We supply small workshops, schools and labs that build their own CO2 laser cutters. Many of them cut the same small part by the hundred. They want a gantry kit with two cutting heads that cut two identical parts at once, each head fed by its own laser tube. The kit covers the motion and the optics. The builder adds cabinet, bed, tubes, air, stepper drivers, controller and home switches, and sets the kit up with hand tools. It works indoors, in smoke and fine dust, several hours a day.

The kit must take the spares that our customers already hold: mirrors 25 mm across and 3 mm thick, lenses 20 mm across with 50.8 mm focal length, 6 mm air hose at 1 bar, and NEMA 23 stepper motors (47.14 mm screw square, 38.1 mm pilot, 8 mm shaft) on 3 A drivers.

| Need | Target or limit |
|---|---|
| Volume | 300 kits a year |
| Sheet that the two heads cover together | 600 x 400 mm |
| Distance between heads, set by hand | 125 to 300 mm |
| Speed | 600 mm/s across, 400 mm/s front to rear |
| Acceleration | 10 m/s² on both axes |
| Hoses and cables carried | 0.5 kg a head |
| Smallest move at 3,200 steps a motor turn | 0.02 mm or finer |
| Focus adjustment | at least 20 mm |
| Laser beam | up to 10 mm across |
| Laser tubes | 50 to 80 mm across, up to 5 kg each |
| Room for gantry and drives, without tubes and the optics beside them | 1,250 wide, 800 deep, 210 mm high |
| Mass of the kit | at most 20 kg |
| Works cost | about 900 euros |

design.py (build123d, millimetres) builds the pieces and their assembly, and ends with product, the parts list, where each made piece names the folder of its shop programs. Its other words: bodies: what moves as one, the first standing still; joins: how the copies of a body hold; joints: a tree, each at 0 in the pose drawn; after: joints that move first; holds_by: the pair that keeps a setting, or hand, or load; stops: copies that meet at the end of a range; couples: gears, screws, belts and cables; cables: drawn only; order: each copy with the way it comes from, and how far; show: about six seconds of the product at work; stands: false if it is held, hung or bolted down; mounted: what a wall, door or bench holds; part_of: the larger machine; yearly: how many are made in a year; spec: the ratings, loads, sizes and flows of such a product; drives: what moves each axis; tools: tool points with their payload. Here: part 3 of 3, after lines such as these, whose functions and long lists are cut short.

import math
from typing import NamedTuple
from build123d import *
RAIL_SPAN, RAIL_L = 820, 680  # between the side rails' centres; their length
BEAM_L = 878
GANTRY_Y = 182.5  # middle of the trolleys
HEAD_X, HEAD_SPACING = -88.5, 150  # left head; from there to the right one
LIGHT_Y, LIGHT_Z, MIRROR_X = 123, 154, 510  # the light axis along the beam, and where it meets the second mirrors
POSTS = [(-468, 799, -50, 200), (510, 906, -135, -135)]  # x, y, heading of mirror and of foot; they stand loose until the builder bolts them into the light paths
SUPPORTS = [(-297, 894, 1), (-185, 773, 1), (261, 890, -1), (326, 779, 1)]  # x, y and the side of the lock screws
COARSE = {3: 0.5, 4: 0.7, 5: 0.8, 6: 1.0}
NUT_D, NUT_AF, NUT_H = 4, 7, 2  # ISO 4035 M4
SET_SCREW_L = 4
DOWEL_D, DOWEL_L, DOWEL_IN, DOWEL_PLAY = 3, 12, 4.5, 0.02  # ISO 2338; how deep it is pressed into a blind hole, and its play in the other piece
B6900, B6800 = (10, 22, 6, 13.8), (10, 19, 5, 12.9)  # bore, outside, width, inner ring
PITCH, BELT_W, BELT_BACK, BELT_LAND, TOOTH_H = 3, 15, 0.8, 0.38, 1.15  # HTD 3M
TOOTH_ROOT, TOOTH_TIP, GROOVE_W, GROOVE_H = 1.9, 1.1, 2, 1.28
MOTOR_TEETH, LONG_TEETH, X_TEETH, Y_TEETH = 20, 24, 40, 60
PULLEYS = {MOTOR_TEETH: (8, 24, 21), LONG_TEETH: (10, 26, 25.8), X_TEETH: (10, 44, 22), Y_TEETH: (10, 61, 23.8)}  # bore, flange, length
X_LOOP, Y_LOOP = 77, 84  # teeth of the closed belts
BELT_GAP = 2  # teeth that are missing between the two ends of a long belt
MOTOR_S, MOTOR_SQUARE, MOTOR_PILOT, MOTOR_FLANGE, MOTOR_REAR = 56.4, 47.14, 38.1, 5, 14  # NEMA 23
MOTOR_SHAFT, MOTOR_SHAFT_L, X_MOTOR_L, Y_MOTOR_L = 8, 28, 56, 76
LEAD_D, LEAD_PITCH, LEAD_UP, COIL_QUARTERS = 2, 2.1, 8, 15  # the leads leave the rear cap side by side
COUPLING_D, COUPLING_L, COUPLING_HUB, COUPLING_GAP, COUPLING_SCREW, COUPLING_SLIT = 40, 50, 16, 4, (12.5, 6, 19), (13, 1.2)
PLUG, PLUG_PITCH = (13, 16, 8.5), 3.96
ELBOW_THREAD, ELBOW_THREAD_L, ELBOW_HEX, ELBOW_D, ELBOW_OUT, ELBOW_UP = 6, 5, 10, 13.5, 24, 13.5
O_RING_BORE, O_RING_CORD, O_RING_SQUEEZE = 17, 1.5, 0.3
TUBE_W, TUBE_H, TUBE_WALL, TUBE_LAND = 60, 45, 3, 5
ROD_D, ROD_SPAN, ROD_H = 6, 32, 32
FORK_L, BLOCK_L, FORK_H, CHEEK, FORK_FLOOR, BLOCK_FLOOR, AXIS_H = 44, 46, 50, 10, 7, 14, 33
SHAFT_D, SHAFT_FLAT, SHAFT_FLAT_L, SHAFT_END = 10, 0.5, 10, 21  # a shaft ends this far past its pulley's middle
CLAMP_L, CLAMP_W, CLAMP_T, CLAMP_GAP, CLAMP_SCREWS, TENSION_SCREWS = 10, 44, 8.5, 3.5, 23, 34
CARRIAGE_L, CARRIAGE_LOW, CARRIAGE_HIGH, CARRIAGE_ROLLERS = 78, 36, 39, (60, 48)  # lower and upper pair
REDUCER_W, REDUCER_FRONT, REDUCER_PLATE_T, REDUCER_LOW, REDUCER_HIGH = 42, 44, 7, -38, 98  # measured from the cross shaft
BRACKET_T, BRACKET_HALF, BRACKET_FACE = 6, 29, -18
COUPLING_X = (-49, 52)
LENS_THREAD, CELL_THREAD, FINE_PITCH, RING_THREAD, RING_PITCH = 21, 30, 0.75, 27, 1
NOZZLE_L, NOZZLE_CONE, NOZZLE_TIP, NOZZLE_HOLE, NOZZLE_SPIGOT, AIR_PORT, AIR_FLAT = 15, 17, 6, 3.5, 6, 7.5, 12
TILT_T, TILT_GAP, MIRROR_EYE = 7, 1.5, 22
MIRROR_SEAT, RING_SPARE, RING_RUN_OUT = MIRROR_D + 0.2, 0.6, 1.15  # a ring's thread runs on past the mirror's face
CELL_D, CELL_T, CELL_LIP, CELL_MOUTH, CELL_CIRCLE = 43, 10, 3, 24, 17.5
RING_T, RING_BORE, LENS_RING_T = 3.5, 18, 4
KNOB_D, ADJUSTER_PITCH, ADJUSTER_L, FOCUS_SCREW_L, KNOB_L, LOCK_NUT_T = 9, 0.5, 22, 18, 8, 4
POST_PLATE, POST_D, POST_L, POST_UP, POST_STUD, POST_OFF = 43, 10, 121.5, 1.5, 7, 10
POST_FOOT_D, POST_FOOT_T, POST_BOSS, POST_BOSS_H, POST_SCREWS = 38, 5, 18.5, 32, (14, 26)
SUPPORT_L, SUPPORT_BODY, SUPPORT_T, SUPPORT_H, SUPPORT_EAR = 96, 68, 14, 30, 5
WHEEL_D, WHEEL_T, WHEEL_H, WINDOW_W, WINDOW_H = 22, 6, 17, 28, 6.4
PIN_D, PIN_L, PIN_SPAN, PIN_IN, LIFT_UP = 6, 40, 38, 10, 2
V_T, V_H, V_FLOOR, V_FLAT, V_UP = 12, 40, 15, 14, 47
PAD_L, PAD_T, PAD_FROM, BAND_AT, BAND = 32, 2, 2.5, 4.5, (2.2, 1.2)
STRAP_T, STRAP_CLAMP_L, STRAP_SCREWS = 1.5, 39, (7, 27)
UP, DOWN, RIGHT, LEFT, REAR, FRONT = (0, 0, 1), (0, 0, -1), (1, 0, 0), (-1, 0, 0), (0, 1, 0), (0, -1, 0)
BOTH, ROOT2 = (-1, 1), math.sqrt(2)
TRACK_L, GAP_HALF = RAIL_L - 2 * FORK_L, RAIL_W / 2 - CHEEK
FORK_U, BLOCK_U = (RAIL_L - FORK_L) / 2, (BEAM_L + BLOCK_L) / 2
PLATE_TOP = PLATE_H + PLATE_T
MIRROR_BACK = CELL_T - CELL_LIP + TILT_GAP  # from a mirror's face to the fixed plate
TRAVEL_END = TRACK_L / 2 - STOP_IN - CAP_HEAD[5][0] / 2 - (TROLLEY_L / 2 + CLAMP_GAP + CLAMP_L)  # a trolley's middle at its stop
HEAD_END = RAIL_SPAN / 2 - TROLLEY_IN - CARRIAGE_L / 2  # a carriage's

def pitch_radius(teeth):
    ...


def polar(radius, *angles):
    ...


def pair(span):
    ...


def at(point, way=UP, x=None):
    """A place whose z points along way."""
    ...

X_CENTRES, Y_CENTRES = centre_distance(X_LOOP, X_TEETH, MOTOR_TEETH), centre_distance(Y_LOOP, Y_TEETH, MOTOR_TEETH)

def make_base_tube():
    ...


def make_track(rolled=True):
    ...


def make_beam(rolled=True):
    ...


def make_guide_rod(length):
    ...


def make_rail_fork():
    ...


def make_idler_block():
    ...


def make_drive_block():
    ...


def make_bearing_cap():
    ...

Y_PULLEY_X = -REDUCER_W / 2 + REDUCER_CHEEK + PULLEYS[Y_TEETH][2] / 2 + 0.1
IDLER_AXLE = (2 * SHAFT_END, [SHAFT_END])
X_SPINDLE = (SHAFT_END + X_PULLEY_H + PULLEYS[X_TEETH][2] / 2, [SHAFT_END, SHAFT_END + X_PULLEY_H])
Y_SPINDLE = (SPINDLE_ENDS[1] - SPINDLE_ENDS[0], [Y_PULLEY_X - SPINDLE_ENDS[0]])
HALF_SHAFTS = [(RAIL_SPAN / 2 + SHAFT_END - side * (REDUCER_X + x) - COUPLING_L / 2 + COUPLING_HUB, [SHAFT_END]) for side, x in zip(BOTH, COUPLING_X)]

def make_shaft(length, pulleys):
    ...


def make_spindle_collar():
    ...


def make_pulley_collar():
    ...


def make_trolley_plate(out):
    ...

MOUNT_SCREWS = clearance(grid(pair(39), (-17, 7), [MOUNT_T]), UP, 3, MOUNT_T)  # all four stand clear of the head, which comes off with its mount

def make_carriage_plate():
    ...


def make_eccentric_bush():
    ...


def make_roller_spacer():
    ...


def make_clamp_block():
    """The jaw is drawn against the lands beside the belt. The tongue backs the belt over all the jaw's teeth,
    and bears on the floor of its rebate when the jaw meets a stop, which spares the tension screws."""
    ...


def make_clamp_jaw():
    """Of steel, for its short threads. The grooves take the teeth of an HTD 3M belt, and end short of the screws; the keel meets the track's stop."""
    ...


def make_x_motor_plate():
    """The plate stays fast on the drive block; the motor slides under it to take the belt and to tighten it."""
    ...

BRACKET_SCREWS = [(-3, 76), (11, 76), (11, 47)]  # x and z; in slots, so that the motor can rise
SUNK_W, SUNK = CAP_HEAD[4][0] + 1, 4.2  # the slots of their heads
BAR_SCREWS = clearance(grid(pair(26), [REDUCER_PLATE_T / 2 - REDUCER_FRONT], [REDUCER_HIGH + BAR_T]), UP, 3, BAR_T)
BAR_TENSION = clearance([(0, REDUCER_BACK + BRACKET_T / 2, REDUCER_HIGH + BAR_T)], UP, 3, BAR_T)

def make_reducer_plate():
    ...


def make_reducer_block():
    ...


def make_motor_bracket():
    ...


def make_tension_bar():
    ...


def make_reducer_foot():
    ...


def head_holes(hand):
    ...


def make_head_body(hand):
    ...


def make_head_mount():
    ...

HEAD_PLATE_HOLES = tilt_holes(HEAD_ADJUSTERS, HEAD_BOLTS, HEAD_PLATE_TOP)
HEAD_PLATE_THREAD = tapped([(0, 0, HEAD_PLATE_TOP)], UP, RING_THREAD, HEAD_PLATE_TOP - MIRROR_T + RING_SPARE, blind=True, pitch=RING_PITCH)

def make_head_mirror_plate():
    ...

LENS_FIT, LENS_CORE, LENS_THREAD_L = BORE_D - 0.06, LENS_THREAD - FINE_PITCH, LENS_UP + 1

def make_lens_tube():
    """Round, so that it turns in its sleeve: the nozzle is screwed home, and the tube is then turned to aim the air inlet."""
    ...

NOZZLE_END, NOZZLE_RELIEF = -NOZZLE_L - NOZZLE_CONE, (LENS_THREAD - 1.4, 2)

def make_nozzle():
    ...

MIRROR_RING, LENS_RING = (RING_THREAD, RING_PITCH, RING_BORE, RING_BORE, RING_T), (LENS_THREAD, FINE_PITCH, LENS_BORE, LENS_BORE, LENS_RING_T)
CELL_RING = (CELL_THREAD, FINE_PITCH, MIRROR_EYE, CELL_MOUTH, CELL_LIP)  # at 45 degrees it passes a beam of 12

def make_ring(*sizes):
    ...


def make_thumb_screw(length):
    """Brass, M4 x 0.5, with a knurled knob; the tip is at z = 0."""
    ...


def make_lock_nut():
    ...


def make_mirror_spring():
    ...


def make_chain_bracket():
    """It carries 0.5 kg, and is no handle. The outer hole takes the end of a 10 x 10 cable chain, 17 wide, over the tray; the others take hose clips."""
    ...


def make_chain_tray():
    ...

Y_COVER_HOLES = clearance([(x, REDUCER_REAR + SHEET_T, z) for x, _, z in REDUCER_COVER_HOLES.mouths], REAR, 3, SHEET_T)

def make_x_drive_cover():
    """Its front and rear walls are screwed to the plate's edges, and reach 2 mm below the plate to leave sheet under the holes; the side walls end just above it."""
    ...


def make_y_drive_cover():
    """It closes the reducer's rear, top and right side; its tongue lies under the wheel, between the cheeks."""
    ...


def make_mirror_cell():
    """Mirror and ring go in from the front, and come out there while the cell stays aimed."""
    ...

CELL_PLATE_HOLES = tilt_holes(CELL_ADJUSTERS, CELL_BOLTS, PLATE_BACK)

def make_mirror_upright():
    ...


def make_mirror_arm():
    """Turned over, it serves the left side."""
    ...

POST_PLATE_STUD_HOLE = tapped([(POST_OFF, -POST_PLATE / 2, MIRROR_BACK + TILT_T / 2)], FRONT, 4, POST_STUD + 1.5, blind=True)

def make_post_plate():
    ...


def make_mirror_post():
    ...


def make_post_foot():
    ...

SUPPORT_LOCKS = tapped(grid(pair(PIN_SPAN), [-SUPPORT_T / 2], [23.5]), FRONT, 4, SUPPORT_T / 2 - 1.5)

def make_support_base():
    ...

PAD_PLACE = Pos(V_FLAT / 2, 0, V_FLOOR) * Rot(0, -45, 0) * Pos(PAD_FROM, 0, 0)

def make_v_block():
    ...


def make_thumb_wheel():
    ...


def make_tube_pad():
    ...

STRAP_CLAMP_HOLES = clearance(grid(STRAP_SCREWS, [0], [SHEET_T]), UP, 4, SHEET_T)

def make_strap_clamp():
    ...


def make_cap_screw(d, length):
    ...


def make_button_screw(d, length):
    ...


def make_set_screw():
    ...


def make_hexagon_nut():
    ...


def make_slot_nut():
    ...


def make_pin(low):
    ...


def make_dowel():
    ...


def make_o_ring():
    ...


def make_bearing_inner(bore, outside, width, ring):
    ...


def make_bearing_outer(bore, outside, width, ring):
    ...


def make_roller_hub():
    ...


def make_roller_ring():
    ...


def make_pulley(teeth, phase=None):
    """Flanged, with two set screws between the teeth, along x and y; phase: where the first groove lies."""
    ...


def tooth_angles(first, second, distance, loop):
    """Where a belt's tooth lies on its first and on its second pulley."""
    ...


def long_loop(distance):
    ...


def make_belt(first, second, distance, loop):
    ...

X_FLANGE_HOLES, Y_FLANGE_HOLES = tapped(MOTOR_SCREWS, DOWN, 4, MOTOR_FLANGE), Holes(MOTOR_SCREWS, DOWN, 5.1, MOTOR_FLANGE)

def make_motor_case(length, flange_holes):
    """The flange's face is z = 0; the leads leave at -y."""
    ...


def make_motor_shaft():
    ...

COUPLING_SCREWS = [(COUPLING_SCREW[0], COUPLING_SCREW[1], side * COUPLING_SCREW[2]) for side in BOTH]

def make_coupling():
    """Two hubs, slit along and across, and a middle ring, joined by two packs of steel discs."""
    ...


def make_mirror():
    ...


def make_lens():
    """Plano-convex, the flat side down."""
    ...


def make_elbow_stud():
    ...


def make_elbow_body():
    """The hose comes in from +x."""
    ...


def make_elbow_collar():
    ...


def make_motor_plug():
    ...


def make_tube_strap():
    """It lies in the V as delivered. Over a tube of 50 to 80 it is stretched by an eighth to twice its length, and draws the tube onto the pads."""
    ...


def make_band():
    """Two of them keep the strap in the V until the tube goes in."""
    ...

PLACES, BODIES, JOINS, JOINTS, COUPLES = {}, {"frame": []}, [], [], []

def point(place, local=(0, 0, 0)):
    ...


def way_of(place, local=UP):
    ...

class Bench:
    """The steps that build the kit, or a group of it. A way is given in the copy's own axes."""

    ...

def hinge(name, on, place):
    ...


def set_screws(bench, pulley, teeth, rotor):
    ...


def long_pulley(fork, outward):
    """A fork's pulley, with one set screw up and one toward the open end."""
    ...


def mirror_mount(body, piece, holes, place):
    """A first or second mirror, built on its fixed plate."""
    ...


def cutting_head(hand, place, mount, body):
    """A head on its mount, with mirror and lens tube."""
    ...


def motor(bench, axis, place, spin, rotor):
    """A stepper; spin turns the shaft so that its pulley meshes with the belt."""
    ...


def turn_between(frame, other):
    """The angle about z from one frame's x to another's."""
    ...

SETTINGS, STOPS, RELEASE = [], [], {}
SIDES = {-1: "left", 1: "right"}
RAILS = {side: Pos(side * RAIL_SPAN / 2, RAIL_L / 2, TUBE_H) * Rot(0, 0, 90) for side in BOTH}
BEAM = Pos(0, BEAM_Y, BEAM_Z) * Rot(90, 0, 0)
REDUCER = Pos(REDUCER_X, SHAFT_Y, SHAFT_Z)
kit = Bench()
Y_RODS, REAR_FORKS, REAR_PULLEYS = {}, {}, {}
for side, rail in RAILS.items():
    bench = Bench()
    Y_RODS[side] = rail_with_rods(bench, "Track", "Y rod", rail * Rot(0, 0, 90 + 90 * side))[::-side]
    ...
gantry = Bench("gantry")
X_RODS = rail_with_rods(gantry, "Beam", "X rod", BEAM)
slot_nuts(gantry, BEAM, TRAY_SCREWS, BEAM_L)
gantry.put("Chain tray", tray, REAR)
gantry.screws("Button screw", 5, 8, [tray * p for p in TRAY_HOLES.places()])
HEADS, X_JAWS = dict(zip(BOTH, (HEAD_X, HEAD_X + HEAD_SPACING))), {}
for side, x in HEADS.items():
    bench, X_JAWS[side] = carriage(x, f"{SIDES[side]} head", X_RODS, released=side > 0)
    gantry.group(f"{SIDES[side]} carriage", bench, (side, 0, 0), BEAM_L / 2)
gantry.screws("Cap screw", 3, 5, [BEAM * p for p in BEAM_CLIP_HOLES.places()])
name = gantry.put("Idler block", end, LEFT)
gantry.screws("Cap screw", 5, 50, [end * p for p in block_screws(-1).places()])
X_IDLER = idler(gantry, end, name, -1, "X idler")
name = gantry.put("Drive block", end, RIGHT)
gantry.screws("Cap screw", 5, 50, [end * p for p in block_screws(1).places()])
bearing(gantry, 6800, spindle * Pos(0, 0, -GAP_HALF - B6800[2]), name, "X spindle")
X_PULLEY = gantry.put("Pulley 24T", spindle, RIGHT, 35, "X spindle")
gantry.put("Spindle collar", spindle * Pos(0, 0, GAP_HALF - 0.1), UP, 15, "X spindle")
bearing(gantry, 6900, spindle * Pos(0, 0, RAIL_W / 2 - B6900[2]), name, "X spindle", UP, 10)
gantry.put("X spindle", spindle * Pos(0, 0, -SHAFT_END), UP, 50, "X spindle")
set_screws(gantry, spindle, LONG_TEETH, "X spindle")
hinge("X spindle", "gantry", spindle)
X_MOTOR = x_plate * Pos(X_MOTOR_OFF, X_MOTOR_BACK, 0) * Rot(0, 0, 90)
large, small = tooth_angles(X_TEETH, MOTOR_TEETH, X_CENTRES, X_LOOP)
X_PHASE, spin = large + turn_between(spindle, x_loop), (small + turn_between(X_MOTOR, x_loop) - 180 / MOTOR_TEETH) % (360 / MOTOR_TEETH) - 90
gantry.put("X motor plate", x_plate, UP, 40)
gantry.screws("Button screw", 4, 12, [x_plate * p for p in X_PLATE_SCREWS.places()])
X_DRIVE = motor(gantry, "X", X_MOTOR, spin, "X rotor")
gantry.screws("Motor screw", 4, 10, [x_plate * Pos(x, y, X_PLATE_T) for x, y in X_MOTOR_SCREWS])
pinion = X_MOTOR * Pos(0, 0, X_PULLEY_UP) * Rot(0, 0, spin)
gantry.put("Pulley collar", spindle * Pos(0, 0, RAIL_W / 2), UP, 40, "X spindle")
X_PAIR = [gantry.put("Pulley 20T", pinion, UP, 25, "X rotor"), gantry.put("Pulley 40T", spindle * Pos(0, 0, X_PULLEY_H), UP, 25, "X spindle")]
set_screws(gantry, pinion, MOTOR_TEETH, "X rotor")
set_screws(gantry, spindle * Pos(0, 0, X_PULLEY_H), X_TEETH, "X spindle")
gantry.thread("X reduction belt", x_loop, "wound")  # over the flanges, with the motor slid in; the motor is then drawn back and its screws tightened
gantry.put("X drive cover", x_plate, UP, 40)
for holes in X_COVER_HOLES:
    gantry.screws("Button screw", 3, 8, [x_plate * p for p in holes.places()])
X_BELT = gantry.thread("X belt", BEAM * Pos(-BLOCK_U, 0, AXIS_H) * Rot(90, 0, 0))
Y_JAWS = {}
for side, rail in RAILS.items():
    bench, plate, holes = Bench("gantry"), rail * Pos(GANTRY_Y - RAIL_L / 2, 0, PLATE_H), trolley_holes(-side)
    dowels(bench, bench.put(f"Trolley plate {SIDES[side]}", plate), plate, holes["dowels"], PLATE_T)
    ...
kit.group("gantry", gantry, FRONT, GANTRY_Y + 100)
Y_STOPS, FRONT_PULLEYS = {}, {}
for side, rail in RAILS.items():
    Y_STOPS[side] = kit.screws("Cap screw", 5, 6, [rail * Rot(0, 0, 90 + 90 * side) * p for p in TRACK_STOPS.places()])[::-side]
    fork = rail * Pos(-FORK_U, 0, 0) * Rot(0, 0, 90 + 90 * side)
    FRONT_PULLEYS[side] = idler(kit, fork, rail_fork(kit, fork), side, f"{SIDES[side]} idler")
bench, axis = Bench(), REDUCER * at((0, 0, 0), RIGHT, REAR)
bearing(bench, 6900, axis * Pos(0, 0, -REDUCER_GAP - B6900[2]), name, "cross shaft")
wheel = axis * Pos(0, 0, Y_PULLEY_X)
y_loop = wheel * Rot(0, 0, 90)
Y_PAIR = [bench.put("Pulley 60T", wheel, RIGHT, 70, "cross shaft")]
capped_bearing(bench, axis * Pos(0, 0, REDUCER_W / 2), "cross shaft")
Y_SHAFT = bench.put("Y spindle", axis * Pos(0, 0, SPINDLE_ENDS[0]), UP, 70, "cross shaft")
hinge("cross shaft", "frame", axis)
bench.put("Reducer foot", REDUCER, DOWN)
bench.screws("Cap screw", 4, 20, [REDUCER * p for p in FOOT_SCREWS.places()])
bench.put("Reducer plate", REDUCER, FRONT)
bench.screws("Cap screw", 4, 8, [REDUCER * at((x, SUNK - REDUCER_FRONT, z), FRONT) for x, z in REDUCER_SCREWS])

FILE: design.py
Y_MOTOR = REDUCER * at((BRACKET_FACE, 0, Y_CENTRES), RIGHT, DOWN)
large, small = tooth_angles(Y_TEETH, MOTOR_TEETH, Y_CENTRES, Y_LOOP)
Y_PHASE, spin = large + turn_between(wheel, y_loop), (small + turn_between(Y_MOTOR, y_loop) - 180 / MOTOR_TEETH) % (360 / MOTOR_TEETH) + 90
bench.put("Motor bracket", REDUCER, UP, 70)
bench.screws("Cap screw", 4, 8, [REDUCER * at((x, SUNK - REDUCER_FRONT, z), FRONT) for x, z in BRACKET_SCREWS])
Y_DRIVE = motor(bench, "Y", Y_MOTOR, spin, "Y rotor")
bench.screws("Cap screw", 5, 10, [Y_MOTOR * p for p in Y_FLANGE_HOLES.places()])
pinion = Y_MOTOR * Pos(0, 0, Y_PULLEY_X - BRACKET_FACE) * Rot(0, 0, spin)
Y_PAIR.insert(0, bench.put("Pulley 20T", pinion, UP, 25, "Y rotor"))
set_screws(bench, pinion, MOTOR_TEETH, "Y rotor")
bench.thread("Y reduction belt", y_loop, "wound")  # it hangs round the wheel before the spindle goes in, and passes the pinion's flange with the motor let down
bench.put("Tension bar", REDUCER)
bench.screws("Cap screw", 3, 12, [REDUCER * p for p in BAR_SCREWS.places()])
bench.screws("Cap screw", 3, 20, [REDUCER * p for p in BAR_TENSION.places()])
bench.put("Y drive cover", REDUCER, REAR, 80)
bench.screws("Button screw", 3, 8, [REDUCER * p for p in Y_COVER_HOLES.places()])
couplings = [axis * Pos(0, 0, x) * Rot(0, 0, turn) for x, turn in zip(COUPLING_X, (100, 40))]
COUPLINGS = [bench.put("Coupling", place, (0, 0, side), 20, "cross shaft") for side, place in zip(BOTH, couplings)]
kit.group("reducer", bench, UP, 100)

# Half shafts and Y belts
Y_BELTS = {}
for (side, rail), coupling, place in zip(RAILS.items(), COUPLINGS, couplings):
    fork = REAR_FORKS[side]
    shaft = kit.put(f"Half shaft {SIDES[side]}", fork * at((0, -SHAFT_END, AXIS_H), REAR, UP), DOWN, RAIL_SPAN / 2, "cross shaft")
    set_screws(kit, long_pulley(fork, side), LONG_TEETH, "cross shaft")
    kit.put_all("Cap screw M4x16", [place * at(m, REAR) for m in COUPLING_SCREWS], UP, 2 * COUPLING_D, "cross shaft")
    JOINS.extend([[coupling, shaft, "clamp"], [coupling, Y_SHAFT, "clamp"]])
    Y_BELTS[side] = kit.thread("Y belt", rail * Pos(-FORK_U, 0, AXIS_H) * Rot(90, 0, 0))

# The cutting heads go on from the front, and come off there again
for side, x in HEADS.items():
    body, mount = f"{SIDES[side]} head", BEAM * Pos(x, 0, PLATE_TOP)
    kit.group(body, cutting_head(-side, Pos(x, LIGHT_Y, LIGHT_Z), mount, body), FRONT, 30)
    kit.screws("Button screw", 3, 10, [mount * p for p in MOUNT_SCREWS.places()], body)

# First mirrors on their posts. The light axis lies 9.5 above their lowest setting, and both clamp screws grip up to 11.
for side, (x, y, heading, foot_heading) in zip(BOTH, POSTS):
    stand, body = Pos(x, y, 0) * Rot(0, 0, foot_heading), f"{SIDES[side]} post"
    place = Pos(x, y, 0) * Rot(0, 0, heading) * at((MIRROR_BACK + TILT_T / 2, POST_OFF, POST_UP + POST_L + POST_PLATE / 2), LEFT, FRONT)
    foot = kit.put("Post foot", stand)
    bench = mirror_mount(body, "Post plate", CELL_PLATE_HOLES, place)
    post = bench.put("Mirror post", stand * Pos(0, 0, POST_UP), DOWN, 12)
    kit.group(f"mirror for {foot}", bench, UP, POST_BOSS_H + 5)
    locks = kit.screws("Cap screw", 4, 8, [stand * at((0, -POST_D / 2 - 8, z), FRONT) for z in POST_SCREWS])
    SETTINGS.append({"name": body, "type": "turn-slide", "on": "frame", "moves": body, "at": point(stand), "axis": UP,
                     "range": {"slide": [0, POST_BOSS_H - POST_UP], "turn": [-180, 180]}, "comes_out": True, "holds_by": [locks[1], post]})

# Tube supports. The builder sets them on the shelf of the tube bay, whose height brings the tube's axis within their lift of the light axis.
for number, (x, y, side) in enumerate(SUPPORTS, 1):
    stand, cradle = Pos(x, y, 0) * Rot(0, 0, 90 * side), Pos(x, y, V_UP) * Rot(0, 0, 90)
    base, bench, lift, turn = kit.put("Support base", stand), Bench(f"cradle {number}"), f"lift {number}", f"thumb wheel {number}"
    wheel = kit.put("Thumb wheel", stand * Pos(0, 0, WHEEL_H), REAR, 20, turn)
    name = bench.put("V block", cradle)
    pins = bench.put_all("Guide pin", [cradle * Pos(u, 0, PIN_IN - PIN_L) for u in pair(PIN_SPAN)], DOWN, 15)
    JOINS.extend([pin, name, "press"] for pin in pins)
    halves = [cradle * Rot(0, 0, angle) for angle in (0, 180)]
    JOINS.extend([bench.put("Tube pad", half * PAD_PLACE, UP, 5), name, "glue"] for half in halves)
    bench.put("Tube strap", cradle, UP, V_H + 5)
    for half in halves:
        clamp = half * at((-SUPPORT_BODY / 2 - STRAP_T, 0, 0), LEFT, UP)
        bench.put("Strap clamp", clamp)
        bench.screws("Button screw", 4, 10, [clamp * p for p in STRAP_CLAMP_HOLES.places()])
    bands = [bench.thread("Band", cradle * Pos(u, 0, 0), "tied") for u in pair(2 * BAND_AT)]
    JOINS.extend([band, name, "tie"] for band in bands)
    rod = bench.put("Lift rod", cradle * Pos(0, 0, PIN_IN), DOWN, 15)
    kit.group(f"cradle for {base}", bench, UP, 40)
    locks = kit.screws("Cap screw", 4, 12, [stand * at((u, -PIN_D / 2 - 12, z), FRONT) for u, _, z in SUPPORT_LOCKS.mouths])[::side]
    lowest = SUPPORT_H + BAND[1] - V_UP
    SETTINGS.append({"name": lift, "type": "slide", "on": "frame", "moves": bench.body, "at": point(cradle), "axis": UP,
                     "range": [lowest, LIFT_UP], "comes_out": True, "holds_by": [locks[0], pins[0]]})
    STOPS.append({"joint": lift, "at": lowest, "between": [bands[0], base]})
    hinge(turn, "frame", stand * Pos(0, 0, WHEEL_H))
    COUPLES.append({"follows": turn, "drive": lift, "ratio": -360 / COARSE[6], "between": [wheel, rod]})


# ================================================================ motor leads
def leads(body, motor_place, length, way_down, coil, half_axes, start, colours):
    """Four leads from a motor, down along way_down, into a loose oval coil on the bench, and to their plug inside it."""
    cables, plug, (long, short) = [], coil * Pos(-2, -4, 1), half_axes
    for k, colour in enumerate(colours):
        shift = (k - 1.5) * LEAD_PITCH
        through = [[body, point(motor_place, (shift, 2 - MOTOR_S / 2, LEAD_UP - length)), way_of(motor_place, FRONT)]]
        through += [[body, [x + shift * 0.7, y, z + shift * 0.7], way] for (x, y, z), way in way_down]
        for n in range(COIL_QUARTERS):
            (x, y), size = polar(1, start + 90 * n)[0], 0.96 - 0.025 * n + 0.03 * shift + 0.09 * math.sin(1.7 * n + 2 * k)
            height = 20 - n + 2.5 * math.cos(2.1 * n + 1.6 * k)
            through.append([body, point(coil, (size * long * x, size * short * y, height)), way_of(coil, (-long * y, short * x, 0))])
        through.append([body, point(plug, (4, (1.5 - k) * PLUG_PITCH, PLUG[2] / 2)), way_of(plug, RIGHT)])
        cables.append({"d": LEAD_D, "finish": f"{colour} plastic", "through": through})
    kit.put("Motor plug", plug, body=body)
    return cables


# The kit has no supply or board. The builder's 36 to 48 V, 6 A motor supply, behind the emergency stop's contactor, feeds two chopper
# drivers set to 2.8 A a phase. Each reaches its stepper through a keyed four-pole plug and four 0.75 mm2 leads (A+, A-, B+, B-).
# There is no brake, encoder, sensor or fan.
CABLES = leads("frame", Y_MOTOR, Y_MOTOR_L, [((-95, 618, 132), (-0.7, 0, -0.7)), ((-118, 618, 85), (-0.3, 0, -1)), ((-148, 614, 38), (-0.3, -0.5, -0.8))],
               Pos(-114, 592, 0), (45, 48), 200, ("orange", "yellow", "red", "white"))
CABLES += leads("gantry", X_MOTOR, X_MOTOR_L, [((512, 235, 78), (0.5, 0, -0.9)), ((545, 226, 32), (0.7, -0.5, -0.5))],
                Pos(603, 242, 0) * Rot(0, 0, 55), (58, 26), 200, ("red", "green", "blue", "black"))

# ================================================================ ranges and ratings
Y_RANGE = [RAIL_L / 2 + end * TRAVEL_END - GANTRY_Y for end in BOTH]
X_RANGE = [-HEAD_END - HEAD_X, HEAD_END - HEAD_X - HEAD_SPACING]
SPACING_RANGE = [CARRIAGE_L + 2 * (CLAMP_GAP + CLAMP_L + 4) - HEAD_SPACING, 2 * HEAD_END - HEAD_SPACING]  # from where the M4 heads meet
TURN_PER_MM = 360 / (LONG_TEETH * PITCH)  # degrees of a long belt's pulley
X_TORQUE, Y_TORQUE = 0.9, 1.5  # N m, holding; half of it counts in running
X_PULL = X_TORQUE * X_TEETH / MOTOR_TEETH * 1000 / pitch_radius(LONG_TEETH)
Y_PULL = Y_TORQUE * Y_TEETH / MOTOR_TEETH * 1000 / pitch_radius(LONG_TEETH)
SCREWS = {name: tuple(map(int, name.split(" M")[1].split("x"))) for name in PLACES if " screw M" in name}


def copies(piece, shape):
    return [place * shape for place in PLACES[piece]]


def screws(piece):
    return copies(piece, (make_cap_screw if piece.startswith("Cap") else make_button_screw)(*SCREWS[piece]))


if __name__ == "__main__":
    assembly = Compound(children=[
        *copies("Base tube", make_base_tube()),  # Base tube
        *copies("Track", make_track()),  # Track
        *copies("Beam", make_beam()),  # Beam
        *copies("Y rod", make_guide_rod(TRACK_L)),  # Y rod
        *copies("X rod", make_guide_rod(BEAM_L)),  # X rod
        *copies("Rail fork", make_rail_fork()),  # Rail fork
        *copies("Idler block", make_idler_block()),  # Idler block
        *copies("Drive block", make_drive_block()),  # Drive block
        *copies("Bearing cap", make_bearing_cap()),  # Bearing cap
        *copies("Idler axle", make_shaft(*IDLER_AXLE)),  # Idler axle
        *copies("X spindle", make_shaft(*X_SPINDLE)),  # X spindle
        *copies("Y spindle", make_shaft(*Y_SPINDLE)),  # Y spindle
        *copies("Half shaft left", make_shaft(*HALF_SHAFTS[0])),  # Half shaft left
        *copies("Half shaft right", make_shaft(*HALF_SHAFTS[1])),  # Half shaft right
        *copies("Spindle collar", make_spindle_collar()),  # Spindle collar
        *copies("Pulley collar", make_pulley_collar()),  # Pulley collar
        *copies("Trolley plate left", make_trolley_plate(1)),  # Trolley plate left
        *copies("Trolley plate right", make_trolley_plate(-1)),  # Trolley plate right
        *copies("Carriage plate", make_carriage_plate()),  # Carriage plate
        *copies("Eccentric bush", make_eccentric_bush()),  # Eccentric bush
        *copies("Roller spacer", make_roller_spacer()),  # Roller spacer
        *copies("Clamp block", make_clamp_block()),  # Clamp block
        *copies("Clamp jaw", make_clamp_jaw()),  # Clamp jaw
        *copies("X motor plate", make_x_motor_plate()),  # X motor plate
        *copies("Reducer plate", make_reducer_plate()),  # Reducer plate
        *copies("Reducer block", make_reducer_block()),  # Reducer block
        *copies("Motor bracket", make_motor_bracket()),  # Motor bracket
        *copies("Tension bar", make_tension_bar()),  # Tension bar
        *copies("Reducer foot", make_reducer_foot()),  # Reducer foot
        *copies("Head body left", make_head_body(1)),  # Head body left
        *copies("Head body right", make_head_body(-1)),  # Head body right
        *copies("Head mount", make_head_mount()),  # Head mount
        *copies("Head mirror plate", make_head_mirror_plate()),  # Head mirror plate
        *copies("Lens tube", make_lens_tube()),  # Lens tube
        *copies("Lens ring", make_ring(*LENS_RING)),  # Lens ring
        *copies("Nozzle", make_nozzle()),  # Nozzle
        *copies("Focus screw", make_thumb_screw(FOCUS_SCREW_L)),  # Focus screw
        *copies("Adjuster", make_thumb_screw(ADJUSTER_L)),  # Adjuster
        *copies("Lock nut", make_lock_nut()),  # Lock nut
        *copies("Mirror spring", make_mirror_spring()),  # Mirror spring
        *copies("Mirror ring", make_ring(*MIRROR_RING)),  # Mirror ring
        *copies("Cell ring", make_ring(*CELL_RING)),  # Cell ring
        *copies("Mirror cell", make_mirror_cell()),  # Mirror cell
        *copies("Mirror upright", make_mirror_upright()),  # Mirror upright
        *copies("Mirror arm", make_mirror_arm()),  # Mirror arm
        *copies("Post plate", make_post_plate()),  # Post plate
        *copies("Mirror post", make_mirror_post()),  # Mirror post
        *copies("Post foot", make_post_foot()),  # Post foot
        *copies("Chain bracket", make_chain_bracket()),  # Chain bracket
        *copies("Chain tray", make_chain_tray()),  # Chain tray
        *copies("X drive cover", make_x_drive_cover()),  # X drive cover
        *copies("Y drive cover", make_y_drive_cover()),  # Y drive cover
        *copies("Support base", make_support_base()),  # Support base
        *copies("V block", make_v_block()),  # V block
        *copies("Thumb wheel", make_thumb_wheel()),  # Thumb wheel
        *copies("Tube pad", make_tube_pad()),  # Tube pad
        *copies("Strap clamp", make_strap_clamp()),  # Strap clamp
        *copies("X motor case", make_motor_case(X_MOTOR_L, X_FLANGE_HOLES)),  # X motor case
        *copies("X motor shaft", make_motor_shaft()),  # X motor shaft
        *copies("Y motor case", make_motor_case(Y_MOTOR_L, Y_FLANGE_HOLES)),  # Y motor case
        *copies("Y motor shaft", make_motor_shaft()),  # Y motor shaft
        *copies("Motor plug", make_motor_plug()),  # Motor plug
        *copies("Pulley 20T", make_pulley(MOTOR_TEETH)),  # Pulley 20T
        *copies("Pulley 24T", make_pulley(LONG_TEETH)),  # Pulley 24T
        *copies("Pulley 40T", make_pulley(X_TEETH, X_PHASE)),  # Pulley 40T
        *copies("Pulley 60T", make_pulley(Y_TEETH, Y_PHASE)),  # Pulley 60T
        *copies("X reduction belt", make_belt(X_TEETH, MOTOR_TEETH, X_CENTRES, X_LOOP)),  # X reduction belt
        *copies("Y reduction belt", make_belt(Y_TEETH, MOTOR_TEETH, Y_CENTRES, Y_LOOP)),  # Y reduction belt
        *copies("X belt", make_belt(LONG_TEETH, LONG_TEETH, 2 * BLOCK_U, long_loop(2 * BLOCK_U))),  # X belt
        *copies("Y belt", make_belt(LONG_TEETH, LONG_TEETH, 2 * FORK_U, long_loop(2 * FORK_U))),  # Y belt
        *copies("Coupling", make_coupling()),  # Coupling
        *copies("Bearing 6900 outer ring", make_bearing_outer(*B6900)),  # Bearing 6900 outer ring
        *copies("Bearing 6900 inner ring", make_bearing_inner(*B6900)),  # Bearing 6900 inner ring
        *copies("Bearing 6800 outer ring", make_bearing_outer(*B6800)),  # Bearing 6800 outer ring
        *copies("Bearing 6800 inner ring", make_bearing_inner(*B6800)),  # Bearing 6800 inner ring
        *copies("Roller hub", make_roller_hub()),  # Roller hub
        *copies("Roller ring", make_roller_ring()),  # Roller ring
        *copies("Mirror", make_mirror()),  # Mirror

        *copies("Lens", make_lens()),  # Lens
        *copies("Lens O-ring", make_o_ring()),  # Lens O-ring
        *copies("Elbow stud", make_elbow_stud()),  # Elbow stud
        *copies("Elbow body", make_elbow_body()),  # Elbow body
        *copies("Elbow collar", make_elbow_collar()),  # Elbow collar
        *copies("Tube strap", make_tube_strap()),  # Tube strap
        *copies("Band", make_band()),  # Band
        *copies("Guide pin", make_pin(0)),  # Guide pin
        *copies("Dowel", make_dowel()),  # Dowel
        *copies("Lift rod", make_pin(-PIN_L)),  # Lift rod
        *copies("Slot nut", make_slot_nut()),  # Slot nut
        *copies("Hexagon nut", make_hexagon_nut()),  # Hexagon nut
        *copies("Set screw", make_set_screw()),  # Set screw
        *screws("Button screw M3x8"),  # Button screw M3x8
        *screws("Button screw M3x10"),  # Button screw M3x10
        *screws("Button screw M3x12"),  # Button screw M3x12
        *screws("Button screw M4x10"),  # Button screw M4x10
        *screws("Button screw M4x12"),  # Button screw M4x12
        *screws("Button screw M4x14"),  # Button screw M4x14
        *screws("Button screw M5x8"),  # Button screw M5x8
        *screws("Cap screw M3x5"),  # Cap screw M3x5
        *screws("Cap screw M3x12"),  # Cap screw M3x12
        *screws("Cap screw M3x20"),  # Cap screw M3x20
        *screws("Cap screw M3x25"),  # Cap screw M3x25
        *screws("Cap screw M4x8"),  # Cap screw M4x8
        *screws("Cap screw M4x10"),  # Cap screw M4x10
        *screws("Cap screw M4x12"),  # Cap screw M4x12
        *screws("Cap screw M4x16"),  # Cap screw M4x16
        *screws("Cap screw M4x20"),  # Cap screw M4x20
        *screws("Cap screw M5x6"),  # Cap screw M5x6
        *screws("Cap screw M5x10"),  # Cap screw M5x10
        *screws("Cap screw M5x12"),  # Cap screw M5x12
        *screws("Cap screw M5x50"),  # Cap screw M5x50
        *screws("Motor screw M4x10"),  # Motor screw M4x10
        *screws("Roller screw M5x25"),  # Roller screw M5x25
    ])

# ================================================================ the product
BLACK, CHAMPAGNE, ALUMINIUM, EXTRUDED = "#18181a anodised aluminium", "#cdc4a2 anodised aluminium", "aluminium 6061-T6", "aluminium 6063-T6"
MADE = [(ALUMINIUM, BLACK, ["Rail fork", "Bearing cap", "Trolley plate left", "Trolley plate right", "Carriage plate", "Clamp block", "X motor plate",
                            "Reducer plate", "Reducer block", "Motor bracket", "Tension bar", "Head body left", "Head body right", "Head mount", "Head mirror plate",
                            "Lens tube", "Lens ring", "Nozzle", "Mirror ring", "Cell ring", "Mirror cell", "Mirror upright", "Mirror arm", "Post plate", "Post foot",
                            "Support base", "V block", "Thumb wheel"]),
        (ALUMINIUM, "aluminium", ["Idler block", "Drive block", "Reducer foot"]),
        (EXTRUDED, BLACK, ["Base tube"]),
        (EXTRUDED, CHAMPAGNE, ["Beam"]),
        (EXTRUDED, "#7d7558 anodised aluminium", ["Track"]),
        ("hardened shaft steel", "chrome", ["Y rod", "X rod"]),
        ("steel C45", "chrome", ["Idler axle", "X spindle", "Y spindle", "Half shaft left", "Half shaft right"]),
        ("mild steel S235", "blackened steel", ["Clamp jaw"]),
        ("stainless steel 303", "stainless steel", ["Eccentric bush", "Roller spacer", "Spindle collar", "Pulley collar", "Mirror post"]),
        ("brass C360", "brass", ["Focus screw", "Adjuster", "Lock nut"]),
        ("stainless steel 304", "stainless steel", ["Mirror spring"]),
        ("steel DC01", "black paint", ["Chain bracket", "Chain tray", "X drive cover", "Y drive cover", "Strap clamp"]),
        ("rubber EPDM", "black rubber", ["Tube pad"])]
PIECES = {name: {"folder": name.lower().replace(" ", "_"), "material": material, "finish": finish} for material, finish, names in MADE for name in names}
PIECES["Base tube"]["inside"] = "#6d7074 anodised aluminium"
PIECES["Track"]["set"] = PIECES["Beam"]["set"] = True  # their lips are rolled over the rods


def thread(male, d, pitch, start, end):
    return {"male": male, "d": d, "pitch": pitch, "from": list(start), "to": list(end)}


def threads_of(*patterns):
    return [thread(False, h.d, h.pitch, m, point(at(m, h.way), (0, 0, -h.depth))) for h in patterns for m in h.mouths]


def along_z(male, d, pitch, low, high):
    return thread(male, d, pitch, (0, 0, low), (0, 0, high))


for name, threads in {
        "Adjuster": [along_z(True, 4, ADJUSTER_PITCH, 0, ADJUSTER_L - 1.5)], "Focus screw": [along_z(True, 4, ADJUSTER_PITCH, 0, FOCUS_SCREW_L - 1.5)],
        "Lock nut": [along_z(False, 4, ADJUSTER_PITCH, 0, LOCK_NUT_T)], "Mirror ring": [along_z(True, RING_THREAD, RING_PITCH, 0, RING_T)],
        "Cell ring": [along_z(True, CELL_THREAD, FINE_PITCH, 0, CELL_LIP)],
        "Lens ring": [along_z(True, LENS_THREAD, FINE_PITCH, 0, LENS_RING_T)], "Lens tube": [along_z(False, LENS_THREAD, FINE_PITCH, 0, LENS_THREAD_L)],
        "Nozzle": [along_z(True, LENS_THREAD, FINE_PITCH, NOZZLE_RELIEF[1], NOZZLE_SPIGOT)], "Mirror cell": [along_z(False, CELL_THREAD, FINE_PITCH, -CELL_LIP, RING_SPARE)],
        "Mirror post": [along_z(True, 4, COARSE[4], POST_L + 1.5, POST_L + POST_STUD)], "Head mirror plate": threads_of(HEAD_PLATE_THREAD, HEAD_PLATE_HOLES[0]),
        "Mirror upright": threads_of(CELL_PLATE_HOLES[0]), "Post plate": threads_of(CELL_PLATE_HOLES[0], POST_PLATE_STUD_HOLE),
        "Head body left": threads_of(head_holes(1)["focus"]), "Head body right": threads_of(head_holes(-1)["focus"])}.items():
    PIECES[name]["threads"] = threads


def bought(name, material, finish, grams=None, **more):
    return {"bought": name, "material": material, "finish": finish, **({"grams": grams} if grams else {}), **more}


def pulley_entry(teeth):
    bore, tip = PULLEYS[teeth][0], pitch_radius(teeth) - BELT_LAND - GROOVE_H
    return bought(f"timing pulley HTD 3M, {teeth} teeth, 15 mm belt, bore {bore}", "aluminium 6061", "aluminium",
                  threads=[thread(False, 4, COARSE[4], [v * bore / 2 for v in way], [v * tip for v in way]) for way in (RIGHT, REAR)])


for axis, length, flange, torque, grams in (("X", X_MOTOR_L, "tapped M4", X_TORQUE, 730), ("Y", Y_MOTOR_L, "drilled for M5", Y_TORQUE, 1080)):
    name = f"stepper motor NEMA 23, 57 x {length}, flange {flange}, shaft 8 x {MOTOR_SHAFT_L} with a flat, {torque} N m, 2.8 A"
    PIECES[f"{axis} motor case"] = bought(name, "laminated steel", "black paint", grams)
    PIECES[f"{axis} motor shaft"] = bought(name, "stainless steel 303", "ground steel", 15)
PIECES["X motor case"]["threads"] = threads_of(X_FLANGE_HOLES)
ELBOW, ROLLER = "push-in elbow M6, 6 mm tube, 10 bar", "U-groove guide roller bearing SG15, 5 x 17 x 8, for a 6 mm rod"
PIECES |= {f"Pulley {teeth}T": pulley_entry(teeth) for teeth in PULLEYS}
# Cap screws are of class 12.9, button screws of 10.9. Set screws, sprung bolts, post studs and lift rods go in with medium thread locker.
PIECES |= {name: {"bought": f"{'ISO4762' if name.startswith('Cap') else 'ISO7380'} M{d}x{length}", "finish": "blackened steel" if name.startswith(("Roller", "Motor")) else "nickel"}
           for name, (d, length) in SCREWS.items()}
PIECES |= {f"Bearing {size} {ring} ring": {"bought": f"BEARING {size}"} for size in (6900, 6800) for ring in ("outer", "inner")}
PIECES |= {
    "X reduction belt": bought(f"timing belt HTD 3M, 15 wide, endless, {X_LOOP * PITCH} long", "rubber", "black rubber", 8, flexible=True),
    "Y reduction belt": bought(f"timing belt HTD 3M, 15 wide, endless, {Y_LOOP * PITCH} long", "rubber", "black rubber", 9, flexible=True),
    "X belt": bought(f"timing belt HTD 3M, 15 wide, polyurethane with steel cords, open, {(long_loop(2 * BLOCK_U) - BELT_GAP) * PITCH} long", "rubber", "#c9bf9f plastic", 70, flexible=True),
    "Y belt": bought(f"timing belt HTD 3M, 15 wide, glass cords, open, {(long_loop(2 * FORK_U) - BELT_GAP) * PITCH} long", "rubber", "#3a3a3c rubber", 45, flexible=True),
    "Coupling": bought("double-disc clamp coupling 40 x 50, bores 10", "aluminium 6061", "aluminium", 150,
                       threads=[thread(False, 4, COARSE[4], (x, -0.6, z), (x, -14, z)) for x, _, z in COUPLING_SCREWS]),
    "Roller hub": bought(ROLLER, "bearing steel 100Cr6", "ground steel", 2),
    "Roller ring": bought(ROLLER, "bearing steel 100Cr6", "ground steel", 6),
    "Mirror": bought("CO2 laser mirror, molybdenum, 25 x 3", "molybdenum", "blackened steel", 15),
    "Lens": bought("CO2 laser focus lens, zinc selenide, 20 mm, f 50.8", "glass", "#e8b020 plastic", 4),
    "Lens O-ring": {"bought": f"ORING {O_RING_BORE}x{O_RING_CORD}", "material": "silicone"},
    "Elbow stud": bought(ELBOW, "brass", "brass", 4, threads=[along_z(True, ELBOW_THREAD, COARSE[6], 0, -ELBOW_THREAD_L)]),
    "Elbow body": bought(ELBOW, "pbt", "black plastic", 5),
    "Elbow collar": bought(ELBOW, "pom", "#3d8be0 plastic", 0.4),
    "Motor plug": bought(f"keyed four-pole crimp plug, {PLUG_PITCH} mm pitch, 7 A, for leads of 0.75 mm2", "PA6", "white plastic", 2),
    "Tube strap": bought(f"elastic rubber strap, {V_T} x {STRAP_T}, with two punched holes at each end", "rubber", "black rubber", 3, flexible=True),
    "Band": bought("elastic band", "rubber", "#c8c8c2 rubber", 0.3, flexible=True),
    "Guide pin": {"bought": f"ISO2338 {PIN_D}x{PIN_L}"},
    "Dowel": {"bought": f"ISO2338 {DOWEL_D}x{DOWEL_L}"},
    "Lift rod": {"bought": f"ROD M6x{PIN_L}"},
    "Slot nut": bought("T-slot nut for profile, slot 5, M5, drop-in with ball, steel", "mild steel", "zinc steel", 2.2, threads=[along_z(False, 5, COARSE[5], 0.8, -3.7)]),
    "Hexagon nut": {"bought": f"ISO4035 M{NUT_D}"},
    "Set screw": {"bought": f"ISO4026 M4x{SET_SCREW_L}"}}

product = {
    "name": "Dual-head CO2 laser gantry kit",
    "yearly": 300,
    "pieces": PIECES,
    "bodies": BODIES,
    "joins": JOINS,
    # X's range holds for the spacing as drawn, and shrinks as the heads part. The spacing is set by hand, with the right head's two jaws slackened;
    # it goes in steps of one tooth, and that head's tension screws trim it
    "joints": [{"name": "Y", "type": "slide", "on": "frame", "moves": "gantry", "at": [0, GANTRY_Y, TUBE_H + ROD_H], "axis": REAR, "range": Y_RANGE},
               {"name": "X", "type": "slide", "on": "gantry", "moves": "left head", "at": point(BEAM, (HEAD_X, 0, ROD_H)), "axis": RIGHT, "range": X_RANGE},
               {"name": "spacing", "type": "slide", "on": "left head", "moves": "right head", "at": point(BEAM, (HEAD_X + HEAD_SPACING, 0, ROD_H)), "axis": RIGHT,
                "range": SPACING_RANGE, "after": {"X": X_RANGE[0], **RELEASE}, "holds_by": [X_JAWS[1][0], X_BELT]},
               *SETTINGS, *JOINTS],
    "stops": [{"joint": "Y", "at": Y_RANGE[0], "between": [Y_JAWS[-1][1], Y_STOPS[-1][0]]}, {"joint": "Y", "at": Y_RANGE[1], "between": [Y_JAWS[-1][0], Y_STOPS[-1][1]]},
              {"joint": "X", "at": X_RANGE[0], "between": ["Carriage plate-1", "Trolley plate left-1"]},
              {"joint": "X", "at": X_RANGE[1], "between": ["Carriage plate-2", "Trolley plate right-1"]}, *STOPS],
    "couples": [{"follows": "cross shaft", "drive": "Y", "ratio": -TURN_PER_MM, "between": [REAR_PULLEYS[-1], Y_JAWS[-1][0]], "belt": Y_BELTS[-1]},
                {"follows": "Y rotor", "drive": "cross shaft", "ratio": Y_TEETH / MOTOR_TEETH, "between": Y_PAIR, "belt": "Y reduction belt-1"},
                *[{"follows": f"{SIDES[side]} idler", "drive": "cross shaft", "ratio": side, "between": [FRONT_PULLEYS[side], REAR_PULLEYS[side]], "belt": Y_BELTS[side]} for side in BOTH],
                {"follows": "X spindle", "drive": "X", "ratio": TURN_PER_MM, "between": [X_PULLEY, X_JAWS[-1][0]], "belt": X_BELT},
                {"follows": "X rotor", "drive": "X spindle", "ratio": X_TEETH / MOTOR_TEETH, "between": X_PAIR, "belt": "X reduction belt-1"},
                {"follows": "X idler", "drive": "X spindle", "ratio": 1, "between": [X_IDLER, X_PULLEY], "belt": X_BELT}, *COUPLES],
    # Homed on the builder's switches, the controller keeps both axes off their stops. These are bare metal, for a stalled motor or an overrun at homing speed.
    "drives": [{"joint": "Y", "by": Y_DRIVE, "rated": round(Y_PULL / 2), "peak": round(Y_PULL), "speed": 400},
               {"joint": "X", "by": X_DRIVE, "rated": round(X_PULL / 2), "peak": round(X_PULL), "speed": 600}],
    "tools": [{"on": f"Nozzle-{k + 1}", "at": point(place, (0, 0, NOZZLE_END)), "payload_kg": 0.5} for k, place in enumerate(PLACES["Nozzle"])],
    "cables": CABLES,
    "order": kit.steps,
    "show": [{"move": RELEASE, "seconds": 0.3}, {"move": {"spacing": 30}, "seconds": 0.5},
             {"move": {**dict.fromkeys(RELEASE, 0), "left focus.slide": -10, "right focus.slide": -10}, "seconds": 0.5},
             {"move": {"X": -230}, "seconds": 0.7}, {"move": {"Y": 340}, "seconds": 1.2}, {"move": {"X": 230}, "seconds": 1.1},
             {"move": {"Y": 0}, "seconds": 1.2}, {"move": {"X": 0}, "seconds": 0.7}],
    "stands": False,
    "mounted": [f"{piece}-{k + 1}" for piece in ("Base tube", "Reducer foot", "Post foot", "Support base") for k in range(len(PLACES[piece]))],
    "part_of": "CO2 laser cutter",
    "spec": {"grams": 16400,
             "mates": [["X motor plate-1", "NEMA 23"], ["Motor bracket-1", "NEMA 23"]],
             "flows": [{"of": "air", "bar": 1, "in": point(collar), "out": point(nozzle, (0, 0, NOZZLE_END + 1)), "bore": 2}
                       for collar, nozzle in zip(PLACES["Elbow collar"], PLACES["Nozzle"])]},
}
